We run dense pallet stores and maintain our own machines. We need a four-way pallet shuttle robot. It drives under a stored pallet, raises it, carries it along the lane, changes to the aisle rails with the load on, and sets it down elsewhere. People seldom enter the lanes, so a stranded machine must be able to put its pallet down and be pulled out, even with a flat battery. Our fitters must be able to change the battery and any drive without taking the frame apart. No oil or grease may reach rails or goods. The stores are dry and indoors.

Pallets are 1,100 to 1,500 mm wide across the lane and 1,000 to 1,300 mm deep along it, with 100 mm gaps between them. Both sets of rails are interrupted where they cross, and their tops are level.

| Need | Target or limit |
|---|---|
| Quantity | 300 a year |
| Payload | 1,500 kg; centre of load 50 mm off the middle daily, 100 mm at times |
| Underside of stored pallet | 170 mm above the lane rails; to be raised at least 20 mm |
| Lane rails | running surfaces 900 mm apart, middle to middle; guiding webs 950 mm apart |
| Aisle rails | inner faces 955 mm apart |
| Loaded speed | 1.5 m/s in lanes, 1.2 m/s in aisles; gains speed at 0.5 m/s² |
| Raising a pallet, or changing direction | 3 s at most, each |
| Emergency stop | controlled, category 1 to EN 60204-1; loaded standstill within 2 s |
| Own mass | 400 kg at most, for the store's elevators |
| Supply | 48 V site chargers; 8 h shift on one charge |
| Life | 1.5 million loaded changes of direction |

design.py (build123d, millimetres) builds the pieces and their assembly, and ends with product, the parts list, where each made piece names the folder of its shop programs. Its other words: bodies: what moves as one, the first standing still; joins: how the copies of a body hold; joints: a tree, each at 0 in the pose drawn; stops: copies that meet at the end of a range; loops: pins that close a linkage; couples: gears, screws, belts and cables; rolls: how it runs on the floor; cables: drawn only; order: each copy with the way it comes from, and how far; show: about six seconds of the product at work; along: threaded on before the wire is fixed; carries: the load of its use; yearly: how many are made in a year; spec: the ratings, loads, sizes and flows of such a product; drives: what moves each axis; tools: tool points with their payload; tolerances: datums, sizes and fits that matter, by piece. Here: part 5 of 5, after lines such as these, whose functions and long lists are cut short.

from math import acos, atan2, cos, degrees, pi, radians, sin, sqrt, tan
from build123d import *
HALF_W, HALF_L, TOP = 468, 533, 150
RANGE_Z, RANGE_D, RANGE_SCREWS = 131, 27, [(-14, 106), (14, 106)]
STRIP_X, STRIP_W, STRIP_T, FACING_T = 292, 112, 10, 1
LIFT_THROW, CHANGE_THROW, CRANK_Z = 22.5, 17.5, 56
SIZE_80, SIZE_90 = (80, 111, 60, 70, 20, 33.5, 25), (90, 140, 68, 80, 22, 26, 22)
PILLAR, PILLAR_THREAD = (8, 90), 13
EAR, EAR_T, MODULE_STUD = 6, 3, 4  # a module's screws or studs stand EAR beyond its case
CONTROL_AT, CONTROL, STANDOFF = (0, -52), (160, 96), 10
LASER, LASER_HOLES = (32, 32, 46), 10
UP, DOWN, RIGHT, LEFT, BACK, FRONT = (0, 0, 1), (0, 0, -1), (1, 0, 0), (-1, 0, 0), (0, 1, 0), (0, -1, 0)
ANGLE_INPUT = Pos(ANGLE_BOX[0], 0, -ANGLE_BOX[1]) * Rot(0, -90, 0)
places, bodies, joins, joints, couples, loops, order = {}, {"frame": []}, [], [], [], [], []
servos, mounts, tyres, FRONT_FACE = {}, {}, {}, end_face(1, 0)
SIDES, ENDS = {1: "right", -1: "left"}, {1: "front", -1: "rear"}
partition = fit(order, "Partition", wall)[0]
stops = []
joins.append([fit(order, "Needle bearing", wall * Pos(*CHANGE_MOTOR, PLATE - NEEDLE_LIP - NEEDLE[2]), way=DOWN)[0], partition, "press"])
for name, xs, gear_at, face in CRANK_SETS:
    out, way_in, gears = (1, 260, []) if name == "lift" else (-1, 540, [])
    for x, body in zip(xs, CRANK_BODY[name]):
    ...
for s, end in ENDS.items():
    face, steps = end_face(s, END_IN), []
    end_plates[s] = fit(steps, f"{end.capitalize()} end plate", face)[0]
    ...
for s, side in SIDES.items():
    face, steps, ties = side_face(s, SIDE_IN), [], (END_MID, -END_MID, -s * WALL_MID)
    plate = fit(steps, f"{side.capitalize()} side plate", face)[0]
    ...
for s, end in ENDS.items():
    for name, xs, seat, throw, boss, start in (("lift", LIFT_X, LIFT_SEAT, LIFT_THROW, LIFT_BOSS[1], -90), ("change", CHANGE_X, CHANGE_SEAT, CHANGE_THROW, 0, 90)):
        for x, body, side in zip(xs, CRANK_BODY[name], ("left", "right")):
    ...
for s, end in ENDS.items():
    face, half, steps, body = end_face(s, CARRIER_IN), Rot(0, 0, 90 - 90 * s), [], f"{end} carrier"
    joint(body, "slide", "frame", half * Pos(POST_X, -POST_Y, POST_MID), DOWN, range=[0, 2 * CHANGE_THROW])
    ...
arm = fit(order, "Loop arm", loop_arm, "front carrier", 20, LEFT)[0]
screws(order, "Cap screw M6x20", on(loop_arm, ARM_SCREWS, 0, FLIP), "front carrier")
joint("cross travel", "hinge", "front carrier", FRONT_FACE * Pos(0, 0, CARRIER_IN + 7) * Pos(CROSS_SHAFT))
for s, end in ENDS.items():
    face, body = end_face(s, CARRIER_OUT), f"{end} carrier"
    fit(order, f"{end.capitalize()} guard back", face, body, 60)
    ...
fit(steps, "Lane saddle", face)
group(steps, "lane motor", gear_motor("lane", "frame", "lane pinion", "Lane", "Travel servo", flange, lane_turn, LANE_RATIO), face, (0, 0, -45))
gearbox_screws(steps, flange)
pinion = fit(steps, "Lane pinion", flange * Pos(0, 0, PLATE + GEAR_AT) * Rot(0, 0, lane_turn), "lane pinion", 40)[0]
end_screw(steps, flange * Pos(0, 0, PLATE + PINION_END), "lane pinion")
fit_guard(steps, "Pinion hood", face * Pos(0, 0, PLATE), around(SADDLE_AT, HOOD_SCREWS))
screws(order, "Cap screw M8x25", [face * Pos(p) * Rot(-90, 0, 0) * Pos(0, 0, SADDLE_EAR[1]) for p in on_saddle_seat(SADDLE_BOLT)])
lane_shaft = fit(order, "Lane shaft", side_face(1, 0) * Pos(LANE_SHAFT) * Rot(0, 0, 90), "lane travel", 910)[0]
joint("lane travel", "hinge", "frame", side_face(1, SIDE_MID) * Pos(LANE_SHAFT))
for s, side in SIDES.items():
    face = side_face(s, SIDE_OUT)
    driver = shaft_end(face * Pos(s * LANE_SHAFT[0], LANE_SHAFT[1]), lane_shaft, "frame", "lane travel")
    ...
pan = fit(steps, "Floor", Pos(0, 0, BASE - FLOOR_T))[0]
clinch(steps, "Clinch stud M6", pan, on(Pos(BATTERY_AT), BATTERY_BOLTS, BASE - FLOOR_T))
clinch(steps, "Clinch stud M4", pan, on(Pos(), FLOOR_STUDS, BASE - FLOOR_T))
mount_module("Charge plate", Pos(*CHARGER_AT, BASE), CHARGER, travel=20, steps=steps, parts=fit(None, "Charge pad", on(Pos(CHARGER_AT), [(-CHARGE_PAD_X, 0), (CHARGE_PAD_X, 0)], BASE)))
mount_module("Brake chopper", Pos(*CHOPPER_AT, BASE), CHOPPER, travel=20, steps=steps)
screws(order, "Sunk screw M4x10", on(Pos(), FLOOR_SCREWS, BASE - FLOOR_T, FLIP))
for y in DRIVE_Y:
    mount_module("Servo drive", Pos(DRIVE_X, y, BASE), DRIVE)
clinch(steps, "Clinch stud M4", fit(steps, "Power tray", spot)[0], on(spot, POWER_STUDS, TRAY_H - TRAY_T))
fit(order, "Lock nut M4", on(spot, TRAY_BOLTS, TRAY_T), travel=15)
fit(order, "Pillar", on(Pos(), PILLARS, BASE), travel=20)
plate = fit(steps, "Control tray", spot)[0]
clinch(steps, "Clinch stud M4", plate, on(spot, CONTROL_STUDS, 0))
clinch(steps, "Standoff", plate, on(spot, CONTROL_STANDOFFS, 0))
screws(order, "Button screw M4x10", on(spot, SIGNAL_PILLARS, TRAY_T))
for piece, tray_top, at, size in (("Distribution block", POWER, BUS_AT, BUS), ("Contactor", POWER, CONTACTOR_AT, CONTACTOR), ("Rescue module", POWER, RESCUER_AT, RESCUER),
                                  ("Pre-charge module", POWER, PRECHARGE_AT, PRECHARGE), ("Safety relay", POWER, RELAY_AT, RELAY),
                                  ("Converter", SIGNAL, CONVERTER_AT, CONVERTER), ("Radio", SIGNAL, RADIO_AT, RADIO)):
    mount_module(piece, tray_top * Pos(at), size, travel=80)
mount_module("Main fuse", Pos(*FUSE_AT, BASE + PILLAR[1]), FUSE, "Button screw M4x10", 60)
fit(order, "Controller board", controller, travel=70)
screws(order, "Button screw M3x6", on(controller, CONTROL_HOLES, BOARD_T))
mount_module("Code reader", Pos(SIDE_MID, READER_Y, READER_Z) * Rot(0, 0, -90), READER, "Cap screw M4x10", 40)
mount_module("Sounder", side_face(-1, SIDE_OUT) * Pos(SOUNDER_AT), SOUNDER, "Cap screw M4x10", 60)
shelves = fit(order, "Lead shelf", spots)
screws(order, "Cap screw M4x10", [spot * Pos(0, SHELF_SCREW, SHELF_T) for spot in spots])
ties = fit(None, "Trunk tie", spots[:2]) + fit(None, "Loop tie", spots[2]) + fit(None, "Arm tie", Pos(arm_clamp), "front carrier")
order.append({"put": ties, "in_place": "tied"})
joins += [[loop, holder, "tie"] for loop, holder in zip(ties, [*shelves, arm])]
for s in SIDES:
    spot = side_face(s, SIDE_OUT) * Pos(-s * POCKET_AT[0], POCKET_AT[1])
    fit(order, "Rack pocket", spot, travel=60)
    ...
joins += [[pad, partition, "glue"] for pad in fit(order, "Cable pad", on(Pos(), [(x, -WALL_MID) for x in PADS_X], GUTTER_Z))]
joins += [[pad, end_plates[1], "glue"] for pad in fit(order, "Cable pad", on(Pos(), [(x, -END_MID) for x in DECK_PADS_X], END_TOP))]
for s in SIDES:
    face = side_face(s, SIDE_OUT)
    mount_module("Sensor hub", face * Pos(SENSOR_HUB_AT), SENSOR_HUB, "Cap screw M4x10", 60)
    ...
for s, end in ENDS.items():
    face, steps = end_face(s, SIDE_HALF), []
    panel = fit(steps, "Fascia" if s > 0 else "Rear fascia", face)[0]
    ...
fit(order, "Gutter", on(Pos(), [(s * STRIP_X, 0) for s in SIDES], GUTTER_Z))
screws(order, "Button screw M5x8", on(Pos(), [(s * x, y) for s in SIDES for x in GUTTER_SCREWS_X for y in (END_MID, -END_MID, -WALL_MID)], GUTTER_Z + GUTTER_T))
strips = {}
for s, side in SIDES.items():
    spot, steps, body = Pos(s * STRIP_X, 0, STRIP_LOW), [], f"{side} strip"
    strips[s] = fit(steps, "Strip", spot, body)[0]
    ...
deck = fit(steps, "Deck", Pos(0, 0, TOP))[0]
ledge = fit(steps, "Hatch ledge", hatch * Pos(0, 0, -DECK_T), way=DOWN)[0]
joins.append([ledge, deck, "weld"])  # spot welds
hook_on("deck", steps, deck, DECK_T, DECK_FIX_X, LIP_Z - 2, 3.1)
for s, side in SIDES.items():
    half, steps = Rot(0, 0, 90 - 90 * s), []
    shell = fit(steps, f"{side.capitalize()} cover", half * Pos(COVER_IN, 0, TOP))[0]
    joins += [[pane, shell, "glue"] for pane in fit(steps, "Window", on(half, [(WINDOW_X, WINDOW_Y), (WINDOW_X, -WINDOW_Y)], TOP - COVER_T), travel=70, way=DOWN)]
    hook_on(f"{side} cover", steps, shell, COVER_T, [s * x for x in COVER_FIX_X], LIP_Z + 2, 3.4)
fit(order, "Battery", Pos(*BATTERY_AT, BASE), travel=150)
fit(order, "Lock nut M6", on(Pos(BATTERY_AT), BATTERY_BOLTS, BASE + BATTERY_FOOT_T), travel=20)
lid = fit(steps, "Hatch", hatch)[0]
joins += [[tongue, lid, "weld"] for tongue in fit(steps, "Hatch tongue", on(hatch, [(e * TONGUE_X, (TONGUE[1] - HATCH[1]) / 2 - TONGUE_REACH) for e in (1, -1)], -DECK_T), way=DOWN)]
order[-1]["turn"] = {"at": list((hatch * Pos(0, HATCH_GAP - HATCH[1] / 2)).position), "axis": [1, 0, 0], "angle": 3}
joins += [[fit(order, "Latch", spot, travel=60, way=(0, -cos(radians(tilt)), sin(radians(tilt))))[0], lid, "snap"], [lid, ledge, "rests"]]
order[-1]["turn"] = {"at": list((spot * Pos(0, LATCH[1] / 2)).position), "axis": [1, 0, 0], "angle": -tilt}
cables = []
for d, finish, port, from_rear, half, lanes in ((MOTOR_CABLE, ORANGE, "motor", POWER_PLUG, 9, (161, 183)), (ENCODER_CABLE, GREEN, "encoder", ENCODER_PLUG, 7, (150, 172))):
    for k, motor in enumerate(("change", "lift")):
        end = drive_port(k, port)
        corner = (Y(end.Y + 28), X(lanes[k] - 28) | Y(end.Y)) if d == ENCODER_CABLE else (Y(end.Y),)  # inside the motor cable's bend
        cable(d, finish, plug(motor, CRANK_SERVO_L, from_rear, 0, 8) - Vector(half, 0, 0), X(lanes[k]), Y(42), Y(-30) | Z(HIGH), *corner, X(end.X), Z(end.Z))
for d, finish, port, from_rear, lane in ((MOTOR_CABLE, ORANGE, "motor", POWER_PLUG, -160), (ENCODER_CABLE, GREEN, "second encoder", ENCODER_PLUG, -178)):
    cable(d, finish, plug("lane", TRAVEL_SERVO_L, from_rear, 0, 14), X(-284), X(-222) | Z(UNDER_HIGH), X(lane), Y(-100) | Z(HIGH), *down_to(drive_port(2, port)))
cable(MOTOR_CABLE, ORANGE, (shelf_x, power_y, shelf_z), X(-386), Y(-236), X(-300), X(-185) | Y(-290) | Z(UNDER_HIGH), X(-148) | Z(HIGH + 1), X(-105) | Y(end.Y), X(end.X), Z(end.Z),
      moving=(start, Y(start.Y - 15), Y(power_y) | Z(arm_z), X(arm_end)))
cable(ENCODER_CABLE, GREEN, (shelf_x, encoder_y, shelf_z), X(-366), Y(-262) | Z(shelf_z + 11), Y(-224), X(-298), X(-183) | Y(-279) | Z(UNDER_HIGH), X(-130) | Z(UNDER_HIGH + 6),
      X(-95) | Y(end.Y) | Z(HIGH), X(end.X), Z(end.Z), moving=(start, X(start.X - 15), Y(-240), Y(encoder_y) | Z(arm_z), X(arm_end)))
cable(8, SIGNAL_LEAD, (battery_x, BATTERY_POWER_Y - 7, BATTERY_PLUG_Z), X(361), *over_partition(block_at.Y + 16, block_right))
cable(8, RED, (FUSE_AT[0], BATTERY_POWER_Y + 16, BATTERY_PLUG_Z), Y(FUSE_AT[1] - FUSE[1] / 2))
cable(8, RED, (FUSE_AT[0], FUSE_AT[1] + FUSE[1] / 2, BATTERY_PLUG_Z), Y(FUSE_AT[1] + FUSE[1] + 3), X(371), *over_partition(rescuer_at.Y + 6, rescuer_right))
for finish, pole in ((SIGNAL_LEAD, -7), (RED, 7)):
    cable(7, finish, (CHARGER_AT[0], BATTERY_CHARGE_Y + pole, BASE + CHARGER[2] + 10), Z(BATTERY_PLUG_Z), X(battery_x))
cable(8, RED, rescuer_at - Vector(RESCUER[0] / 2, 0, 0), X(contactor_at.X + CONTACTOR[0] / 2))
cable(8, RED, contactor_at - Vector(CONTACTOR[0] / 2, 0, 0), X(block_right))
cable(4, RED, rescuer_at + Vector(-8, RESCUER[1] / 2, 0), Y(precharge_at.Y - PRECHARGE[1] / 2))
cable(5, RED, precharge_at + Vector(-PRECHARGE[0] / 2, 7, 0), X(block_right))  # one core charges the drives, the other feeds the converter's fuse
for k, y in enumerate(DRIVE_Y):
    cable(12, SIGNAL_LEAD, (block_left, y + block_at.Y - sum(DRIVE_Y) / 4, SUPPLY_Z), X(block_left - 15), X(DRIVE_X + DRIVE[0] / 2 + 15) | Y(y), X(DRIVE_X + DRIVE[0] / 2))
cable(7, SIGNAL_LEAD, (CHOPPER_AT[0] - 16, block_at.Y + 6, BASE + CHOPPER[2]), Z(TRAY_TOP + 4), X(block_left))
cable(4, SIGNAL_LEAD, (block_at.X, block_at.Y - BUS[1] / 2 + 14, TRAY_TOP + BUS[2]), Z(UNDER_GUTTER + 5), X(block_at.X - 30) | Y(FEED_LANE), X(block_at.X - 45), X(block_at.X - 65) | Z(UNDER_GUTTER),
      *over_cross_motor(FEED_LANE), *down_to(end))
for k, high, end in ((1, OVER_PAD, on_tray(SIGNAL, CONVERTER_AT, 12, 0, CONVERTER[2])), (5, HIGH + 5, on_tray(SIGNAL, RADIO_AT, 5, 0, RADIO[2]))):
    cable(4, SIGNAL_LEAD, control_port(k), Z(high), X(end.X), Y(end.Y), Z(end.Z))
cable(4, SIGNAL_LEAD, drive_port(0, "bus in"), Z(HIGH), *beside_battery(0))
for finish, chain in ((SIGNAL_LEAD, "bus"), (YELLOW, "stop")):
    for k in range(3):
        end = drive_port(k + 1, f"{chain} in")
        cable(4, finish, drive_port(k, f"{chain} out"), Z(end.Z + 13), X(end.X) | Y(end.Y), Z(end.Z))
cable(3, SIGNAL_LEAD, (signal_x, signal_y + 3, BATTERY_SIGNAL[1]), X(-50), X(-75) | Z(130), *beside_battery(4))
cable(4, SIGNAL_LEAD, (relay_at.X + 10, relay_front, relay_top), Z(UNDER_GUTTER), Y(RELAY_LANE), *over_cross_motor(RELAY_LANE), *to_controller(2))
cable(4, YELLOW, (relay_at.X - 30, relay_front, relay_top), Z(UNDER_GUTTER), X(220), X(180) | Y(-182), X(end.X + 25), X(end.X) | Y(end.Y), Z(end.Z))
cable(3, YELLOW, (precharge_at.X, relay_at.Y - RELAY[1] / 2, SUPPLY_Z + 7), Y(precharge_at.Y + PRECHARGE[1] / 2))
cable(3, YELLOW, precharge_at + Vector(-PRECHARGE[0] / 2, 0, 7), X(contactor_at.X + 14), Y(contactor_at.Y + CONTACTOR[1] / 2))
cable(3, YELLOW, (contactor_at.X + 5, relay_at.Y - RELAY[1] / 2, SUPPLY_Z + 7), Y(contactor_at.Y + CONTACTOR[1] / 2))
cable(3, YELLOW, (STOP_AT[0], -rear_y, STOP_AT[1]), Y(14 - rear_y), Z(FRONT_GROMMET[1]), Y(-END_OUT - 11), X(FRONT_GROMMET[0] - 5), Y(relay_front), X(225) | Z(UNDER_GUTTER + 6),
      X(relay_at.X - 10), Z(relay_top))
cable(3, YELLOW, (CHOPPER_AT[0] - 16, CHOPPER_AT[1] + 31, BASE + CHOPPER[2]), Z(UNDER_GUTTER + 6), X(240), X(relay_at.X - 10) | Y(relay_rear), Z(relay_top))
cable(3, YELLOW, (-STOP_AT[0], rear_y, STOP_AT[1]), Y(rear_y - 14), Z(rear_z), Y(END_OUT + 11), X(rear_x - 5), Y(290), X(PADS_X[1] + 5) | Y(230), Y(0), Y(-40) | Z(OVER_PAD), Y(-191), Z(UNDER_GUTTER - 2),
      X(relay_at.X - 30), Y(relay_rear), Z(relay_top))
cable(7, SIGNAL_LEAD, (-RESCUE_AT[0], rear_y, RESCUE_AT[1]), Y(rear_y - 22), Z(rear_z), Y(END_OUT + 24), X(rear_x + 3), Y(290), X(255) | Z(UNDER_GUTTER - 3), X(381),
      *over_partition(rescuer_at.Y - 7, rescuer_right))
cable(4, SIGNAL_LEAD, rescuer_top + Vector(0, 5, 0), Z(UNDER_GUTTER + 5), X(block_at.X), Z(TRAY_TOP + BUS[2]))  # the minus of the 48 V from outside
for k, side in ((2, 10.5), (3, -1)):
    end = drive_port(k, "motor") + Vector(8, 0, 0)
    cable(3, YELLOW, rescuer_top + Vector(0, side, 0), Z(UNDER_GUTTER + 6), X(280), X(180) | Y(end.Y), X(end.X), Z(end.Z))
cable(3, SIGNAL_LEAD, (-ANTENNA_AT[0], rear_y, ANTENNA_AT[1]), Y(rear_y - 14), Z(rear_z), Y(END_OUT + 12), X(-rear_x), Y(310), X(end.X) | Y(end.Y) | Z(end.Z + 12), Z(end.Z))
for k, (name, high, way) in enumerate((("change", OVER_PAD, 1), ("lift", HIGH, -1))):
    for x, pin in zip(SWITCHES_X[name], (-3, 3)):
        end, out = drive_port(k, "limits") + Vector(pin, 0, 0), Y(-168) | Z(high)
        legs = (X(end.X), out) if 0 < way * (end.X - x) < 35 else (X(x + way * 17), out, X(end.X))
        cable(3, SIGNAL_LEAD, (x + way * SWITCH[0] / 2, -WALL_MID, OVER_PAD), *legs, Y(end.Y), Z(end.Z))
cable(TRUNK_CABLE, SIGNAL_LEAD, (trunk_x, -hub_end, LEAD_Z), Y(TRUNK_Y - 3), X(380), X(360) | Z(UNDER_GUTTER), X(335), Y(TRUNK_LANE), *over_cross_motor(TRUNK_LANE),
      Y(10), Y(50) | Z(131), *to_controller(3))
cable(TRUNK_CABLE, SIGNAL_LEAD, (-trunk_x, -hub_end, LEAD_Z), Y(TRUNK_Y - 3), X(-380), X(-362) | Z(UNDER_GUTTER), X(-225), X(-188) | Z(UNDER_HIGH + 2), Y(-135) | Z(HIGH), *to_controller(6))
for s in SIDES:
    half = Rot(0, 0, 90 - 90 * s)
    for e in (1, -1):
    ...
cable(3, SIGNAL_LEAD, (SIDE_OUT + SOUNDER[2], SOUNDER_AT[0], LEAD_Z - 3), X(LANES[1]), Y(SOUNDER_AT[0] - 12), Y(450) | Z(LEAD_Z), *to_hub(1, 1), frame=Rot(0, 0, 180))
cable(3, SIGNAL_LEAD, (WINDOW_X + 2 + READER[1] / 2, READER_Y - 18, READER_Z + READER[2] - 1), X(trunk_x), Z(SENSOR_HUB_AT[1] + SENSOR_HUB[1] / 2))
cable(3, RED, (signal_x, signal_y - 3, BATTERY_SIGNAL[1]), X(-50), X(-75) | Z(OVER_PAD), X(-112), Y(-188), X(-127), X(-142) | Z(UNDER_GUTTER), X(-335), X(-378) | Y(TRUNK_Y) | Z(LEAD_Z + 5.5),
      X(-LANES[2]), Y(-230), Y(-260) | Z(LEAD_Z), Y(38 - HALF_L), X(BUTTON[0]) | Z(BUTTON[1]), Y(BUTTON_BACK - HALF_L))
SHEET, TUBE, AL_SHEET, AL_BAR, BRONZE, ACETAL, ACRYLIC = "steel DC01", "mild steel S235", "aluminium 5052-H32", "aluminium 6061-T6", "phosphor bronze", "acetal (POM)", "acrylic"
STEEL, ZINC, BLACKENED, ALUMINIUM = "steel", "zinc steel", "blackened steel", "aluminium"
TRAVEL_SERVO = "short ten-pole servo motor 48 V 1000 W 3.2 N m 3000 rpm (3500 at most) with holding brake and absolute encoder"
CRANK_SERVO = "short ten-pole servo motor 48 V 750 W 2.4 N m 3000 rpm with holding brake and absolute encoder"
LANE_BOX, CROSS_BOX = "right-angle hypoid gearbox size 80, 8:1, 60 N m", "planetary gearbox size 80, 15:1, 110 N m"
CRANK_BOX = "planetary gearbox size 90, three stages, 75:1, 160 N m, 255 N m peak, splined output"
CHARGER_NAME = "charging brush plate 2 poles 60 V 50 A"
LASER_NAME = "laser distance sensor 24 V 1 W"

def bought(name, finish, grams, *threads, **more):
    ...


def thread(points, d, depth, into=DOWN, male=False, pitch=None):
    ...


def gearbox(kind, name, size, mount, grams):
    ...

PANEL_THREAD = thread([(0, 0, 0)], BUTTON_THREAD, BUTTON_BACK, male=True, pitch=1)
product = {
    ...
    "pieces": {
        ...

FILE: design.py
        **{f"{size} {half} ring": {"bought": f"BEARING {size}"} for size in (6204, 6205) for half in ("outer", "inner")},
        "6006 outer ring": bought("ball bearing 6006-2RS 30 x 55 x 13", STEEL, 75), "6006 inner ring": bought("ball bearing 6006-2RS 30 x 55 x 13", STEEL, 40),
        "6008 outer ring": bought("ball bearing 6008-2RS 40 x 68 x 15", STEEL, 125), "6008 inner ring": bought("ball bearing 6008-2RS 40 x 68 x 15", STEEL, 65),
        "Needle bearing": bought("needle roller bearing NK25/16 25 x 33 x 16", STEEL, 32),
        "Roller": bought("track roller NUTR17 17 x 40 x 21", STEEL, 105), "Roller core": bought("track roller NUTR17 17 x 40 x 21", STEEL, 42),
        "Post bush": bought("PTFE-lined wrapped bush ISO 3547 25 x 28 x 15", "bronze", 14), "Ram bush": bought("PTFE-lined wrapped bush ISO 3547 60 x 65 x 40", "bronze", 150),
        "Spring pin": bought("slotted spring pin ISO 8752 8 x 40", BLACKENED, 9),
        "Key 6x6x36": bought("parallel key DIN 6885 A 6 x 6 x 36", STEEL, 10), "Key 8x7x50": bought("parallel key DIN 6885 A 8 x 7 x 50", STEEL, 21),
        "Circlip 52": bought("circlip DIN 472 52 x 2", BLACKENED, 8), "Circlip 30": bought("circlip DIN 471 30 x 1.5", BLACKENED, 3),
        "Circlip 17": bought("circlip DIN 471 17 x 1", BLACKENED, 0.8), "Shim ring": bought("shim ring DIN 988 20 x 28 x 1", STEEL, 2.4),
        "Pillar": bought("hexagon spacer M4 x 90, steel, tapped at both ends", ZINC, 36, thread([(0, 0, 0)], MODULE_STUD, PILLAR_THREAD, UP), thread([(0, 0, PILLAR[1])], MODULE_STUD, PILLAR_THREAD)),
        "Weld stud": bought("weld pin ISO 13918 UT 6 x 6", STEEL, 1, material=TUBE),
        "Grommet": bought("sleeve grommet for a 20 hole, bore 17", "black rubber", 3, material="rubber NBR"),
        "Standoff": {"bought": f"STANDOFF M3x{STANDOFF}"}, "Clinch stud M4": {"bought": "STUD M4x12"}, "Clinch stud M6": {"bought": "STUD M6x20"},
        "Lock nut M4": {"bought": "ISO10511 M4"}, "Lock nut M6": {"bought": "ISO7040 M6"}, "Washer M6": {"bought": "ISO7089 M6", "finish": BLACKENED},
        "Trunk tie": bought("cable tie 2.5 x 140", "black plastic", 0.4, material="PA6"),
        "Loop tie": bought("cable tie 4.8 x 160", "black plastic", 1, material="PA6"), "Arm tie": bought("cable tie 4.8 x 120", "black plastic", 0.8, material="PA6"),
        "Lead clip": bought("self-adhesive cable clip for 3 mm", "black plastic", 0.4, material="PA6"),
        "Cable pad": bought("self-adhesive rubber pad 30 x 15 x 2", "black rubber", 2, material="rubber NBR"),
        "Travel servo stator": bought(TRAVEL_SERVO, "black paint", 2700), "Travel servo rotor": bought(TRAVEL_SERVO, STEEL, 900),
        "Crank servo stator": bought(CRANK_SERVO, "black paint", 2400), "Crank servo rotor": bought(CRANK_SERVO, STEEL, 800),
        **gearbox("Lane", LANE_BOX, SIZE_80, ANGLE_INPUT, (2950, 450)),
        **gearbox("Cross", CROSS_BOX, SIZE_80, Pos(0, 0, -SIZE_80[1]), (1700, 800)),
        **gearbox("Crank", CRANK_BOX, SIZE_90, Pos(0, 0, -SIZE_90[1]), (3400, 1100)),
        "Battery": bought("LiFePO4 battery 48 V 50 Ah with BMS protection, thermistor, CAN, on-off input and fused charge port", "#2b4a78 paint", 23000),
        "Charge plate": bought(CHARGER_NAME, "black plastic", 330), "Charge pad": bought(CHARGER_NAME, "brass", 10),
        "Servo drive": bought("servo drive 48 V 30 A, 90 A peak, with CAN, safe torque off, limit inputs and brake output", ALUMINIUM, 450),
        "Distribution block": bought("distribution terminal block 58 V 125 A with blade fuses, 4 x 40 A, 25 A and 5 A", "grey plastic", 200),
        "Contactor": bought("DC contactor 48 V 100 A, coil 24 V, with mirror contact", "black plastic", 180),
        "Pre-charge module": bought("automatic pre-charge module 48 V, 22 ohm", "grey plastic", 40),
        "Brake chopper": bought("brake chopper 56 V with resistor, 2.5 kW for 2 s, and thermal cut-out 150 C", ALUMINIUM, 260),
        "Main fuse": bought("fuse 58 V 80 A in holder", "red plastic", 70),
        "Rescue module": bought("auxiliary supply module 58 V with 100 A through stud, diode, 15 A fuse, and two change-over relays 24 V 2 A", "grey plastic", 90),
        "Safety relay": bought("safety relay 24 V, two channels, with prompt and timed contacts", "yellow plastic", 150),
        "Converter": bought("DC-DC converter 48 V to 24 V 120 W with input fuse", ALUMINIUM, 160),
        "Radio": bought("Wi-Fi client module 24 V 3 W, 2.4 and 5.8 GHz", "grey plastic", 80),
        "Sensor hub": bought("CAN input and output hub 24 V, 18 M8 plugs", "grey plastic", 220),
        "Sounder": bought("sounder 24 V 1 W", "black plastic", 25),
        "Photo eye": bought("photoelectric sensor 24 V 0.5 W", "#2a5caa plastic", 20),
        "Edge eye": bought("flat photoelectric sensor 24 V 0.5 W", "#2a2725 plastic", 12),
        "Laser sensor": bought(LASER_NAME, "#2a2725 plastic", 80, thread([(i * LASER_HOLES, 0, 0) for i in (1, -1)], 4, 8, UP),
                               thread([(-LASER[0] / 2, 0, LASER[2] / 2 + i * LASER_HOLES) for i in (1, -1)], 4, 8, RIGHT)),
        "Laser lens": bought(LASER_NAME, "#c02838 plastic", 0.05),
        "Range sensor": bought("time-of-flight range sensor 24 V 1 W", "#2a2a2c plastic", 45, thread([(x, z - RANGE_Z, 0) for x, z in RANGE_SCREWS], 3, 8)),
        "Code reader": bought("pallet code reader 24 V 3 W", ALUMINIUM, 90),
        "Rack switch": bought("flat inductive proximity sensor 24 V, 4 mm", "#d9b91c plastic", 15),
        "Power button": bought("piezo push button 16 mm 24 V", ALUMINIUM, 20, PANEL_THREAD),
        "Stop button": bought("emergency stop button 16 mm with 40 mm head, two contacts 24 V", "red plastic", 30, PANEL_THREAD),
        "Antenna": bought("puck antenna 2.4 and 5.8 GHz with coaxial lead", "black plastic", 35, PANEL_THREAD),
        "Rescue socket": bought("panel socket M12 power, 4 poles, 63 V 16 A, with cap", "chrome", 30, PANEL_THREAD),
        "Latch": bought("flush snap-in slam latch 90 x 35", "chrome", 110),
    },
    # Pieces that share two or more dowels are first aligned and screwed together bare; those holes get their last reaming through both, and the pieces stay a marked set.
    "tolerances": {"together": [["Front end plate", "Doubler"], ["Left side plate", "Lane saddle"], ["Partition", "Lift gear case"], ["Partition", "Change gear case"],
                                *([f"{end} end plate", mate] for end in ("Front", "Rear") for mate in ("Right side plate", "Left side plate", "Guide block", "Ram guide")),
                                ["Front carrier", "Track"], ["Rear carrier", "Track"]]},
    "bodies": bodies,
    "joins": joins,
    "joints": joints,
    "stops": stops,
    "loops": loops,
    "couples": couples,
    # In a lane the rails' webs guide it by the flanks of its tyres; across, the flanges of its cross wheels do
    "rolls": {"along": [0, 1, 0], "wheels": [[name, tyre] for name, tyre in tyres.items() if name.split()[0] in SIDES.values()], "driven_by": "right wheel 3"},
    "drives": [
        {"joint": "lane travel", "by": servos["lane"], "rated": 34, "peak": 100, "speed": 1560, "brake": True},
        {"joint": "cross travel", "by": servos["cross"], "rated": 43, "peak": 125, "speed": 1250, "brake": True},
        {"joint": "wheel change", "by": servos["change"], "rated": 470, "peak": 700, "speed": 80, "brake": True},
        {"joint": "pallet lift", "by": servos["lift"], "rated": 470, "peak": 700, "speed": 80, "brake": True},
    ],
    "tools": [{"on": strips[s], "at": [s * STRIP_X, 0, TOP], "payload_kg": 750} for s in SIDES],
    "carries": [{"on": ["Strip facing-1", "Strip facing-2"], "newtons": 14715}],

    "cables": cables,
    "order": order,
    "show": [
        {"move": {"lane travel": 540}, "seconds": 1.5}, {"move": {"pallet lift": 180}, "seconds": 1.2}, {"light": True, "seconds": 0.3},
        {"move": {"lane travel": 0}, "seconds": 1.5}, {"move": {"wheel change": 180}, "seconds": 1.2}, {"move": {"cross travel": 540}, "seconds": 1.5},
        {"move": {"wheel change": 0}, "seconds": 1}, {"move": {"pallet lift": 0}, "seconds": 1},
    ],
    "spec": {
        "size": [940, 1106, TOP], "grams": 310000, "volts": 48, "run_hours": 8,
        "work": [{"drive": "pallet lift", "by": "motor", "out": "right strip", "travel": 2 * LIFT_THROW, "newtons": 14715, "rated": 470000},
                 {"drive": "wheel change", "by": "motor", "out": "front carrier", "travel": 2 * CHANGE_THROW, "newtons": 17750, "rated": 470000}],
    },
}
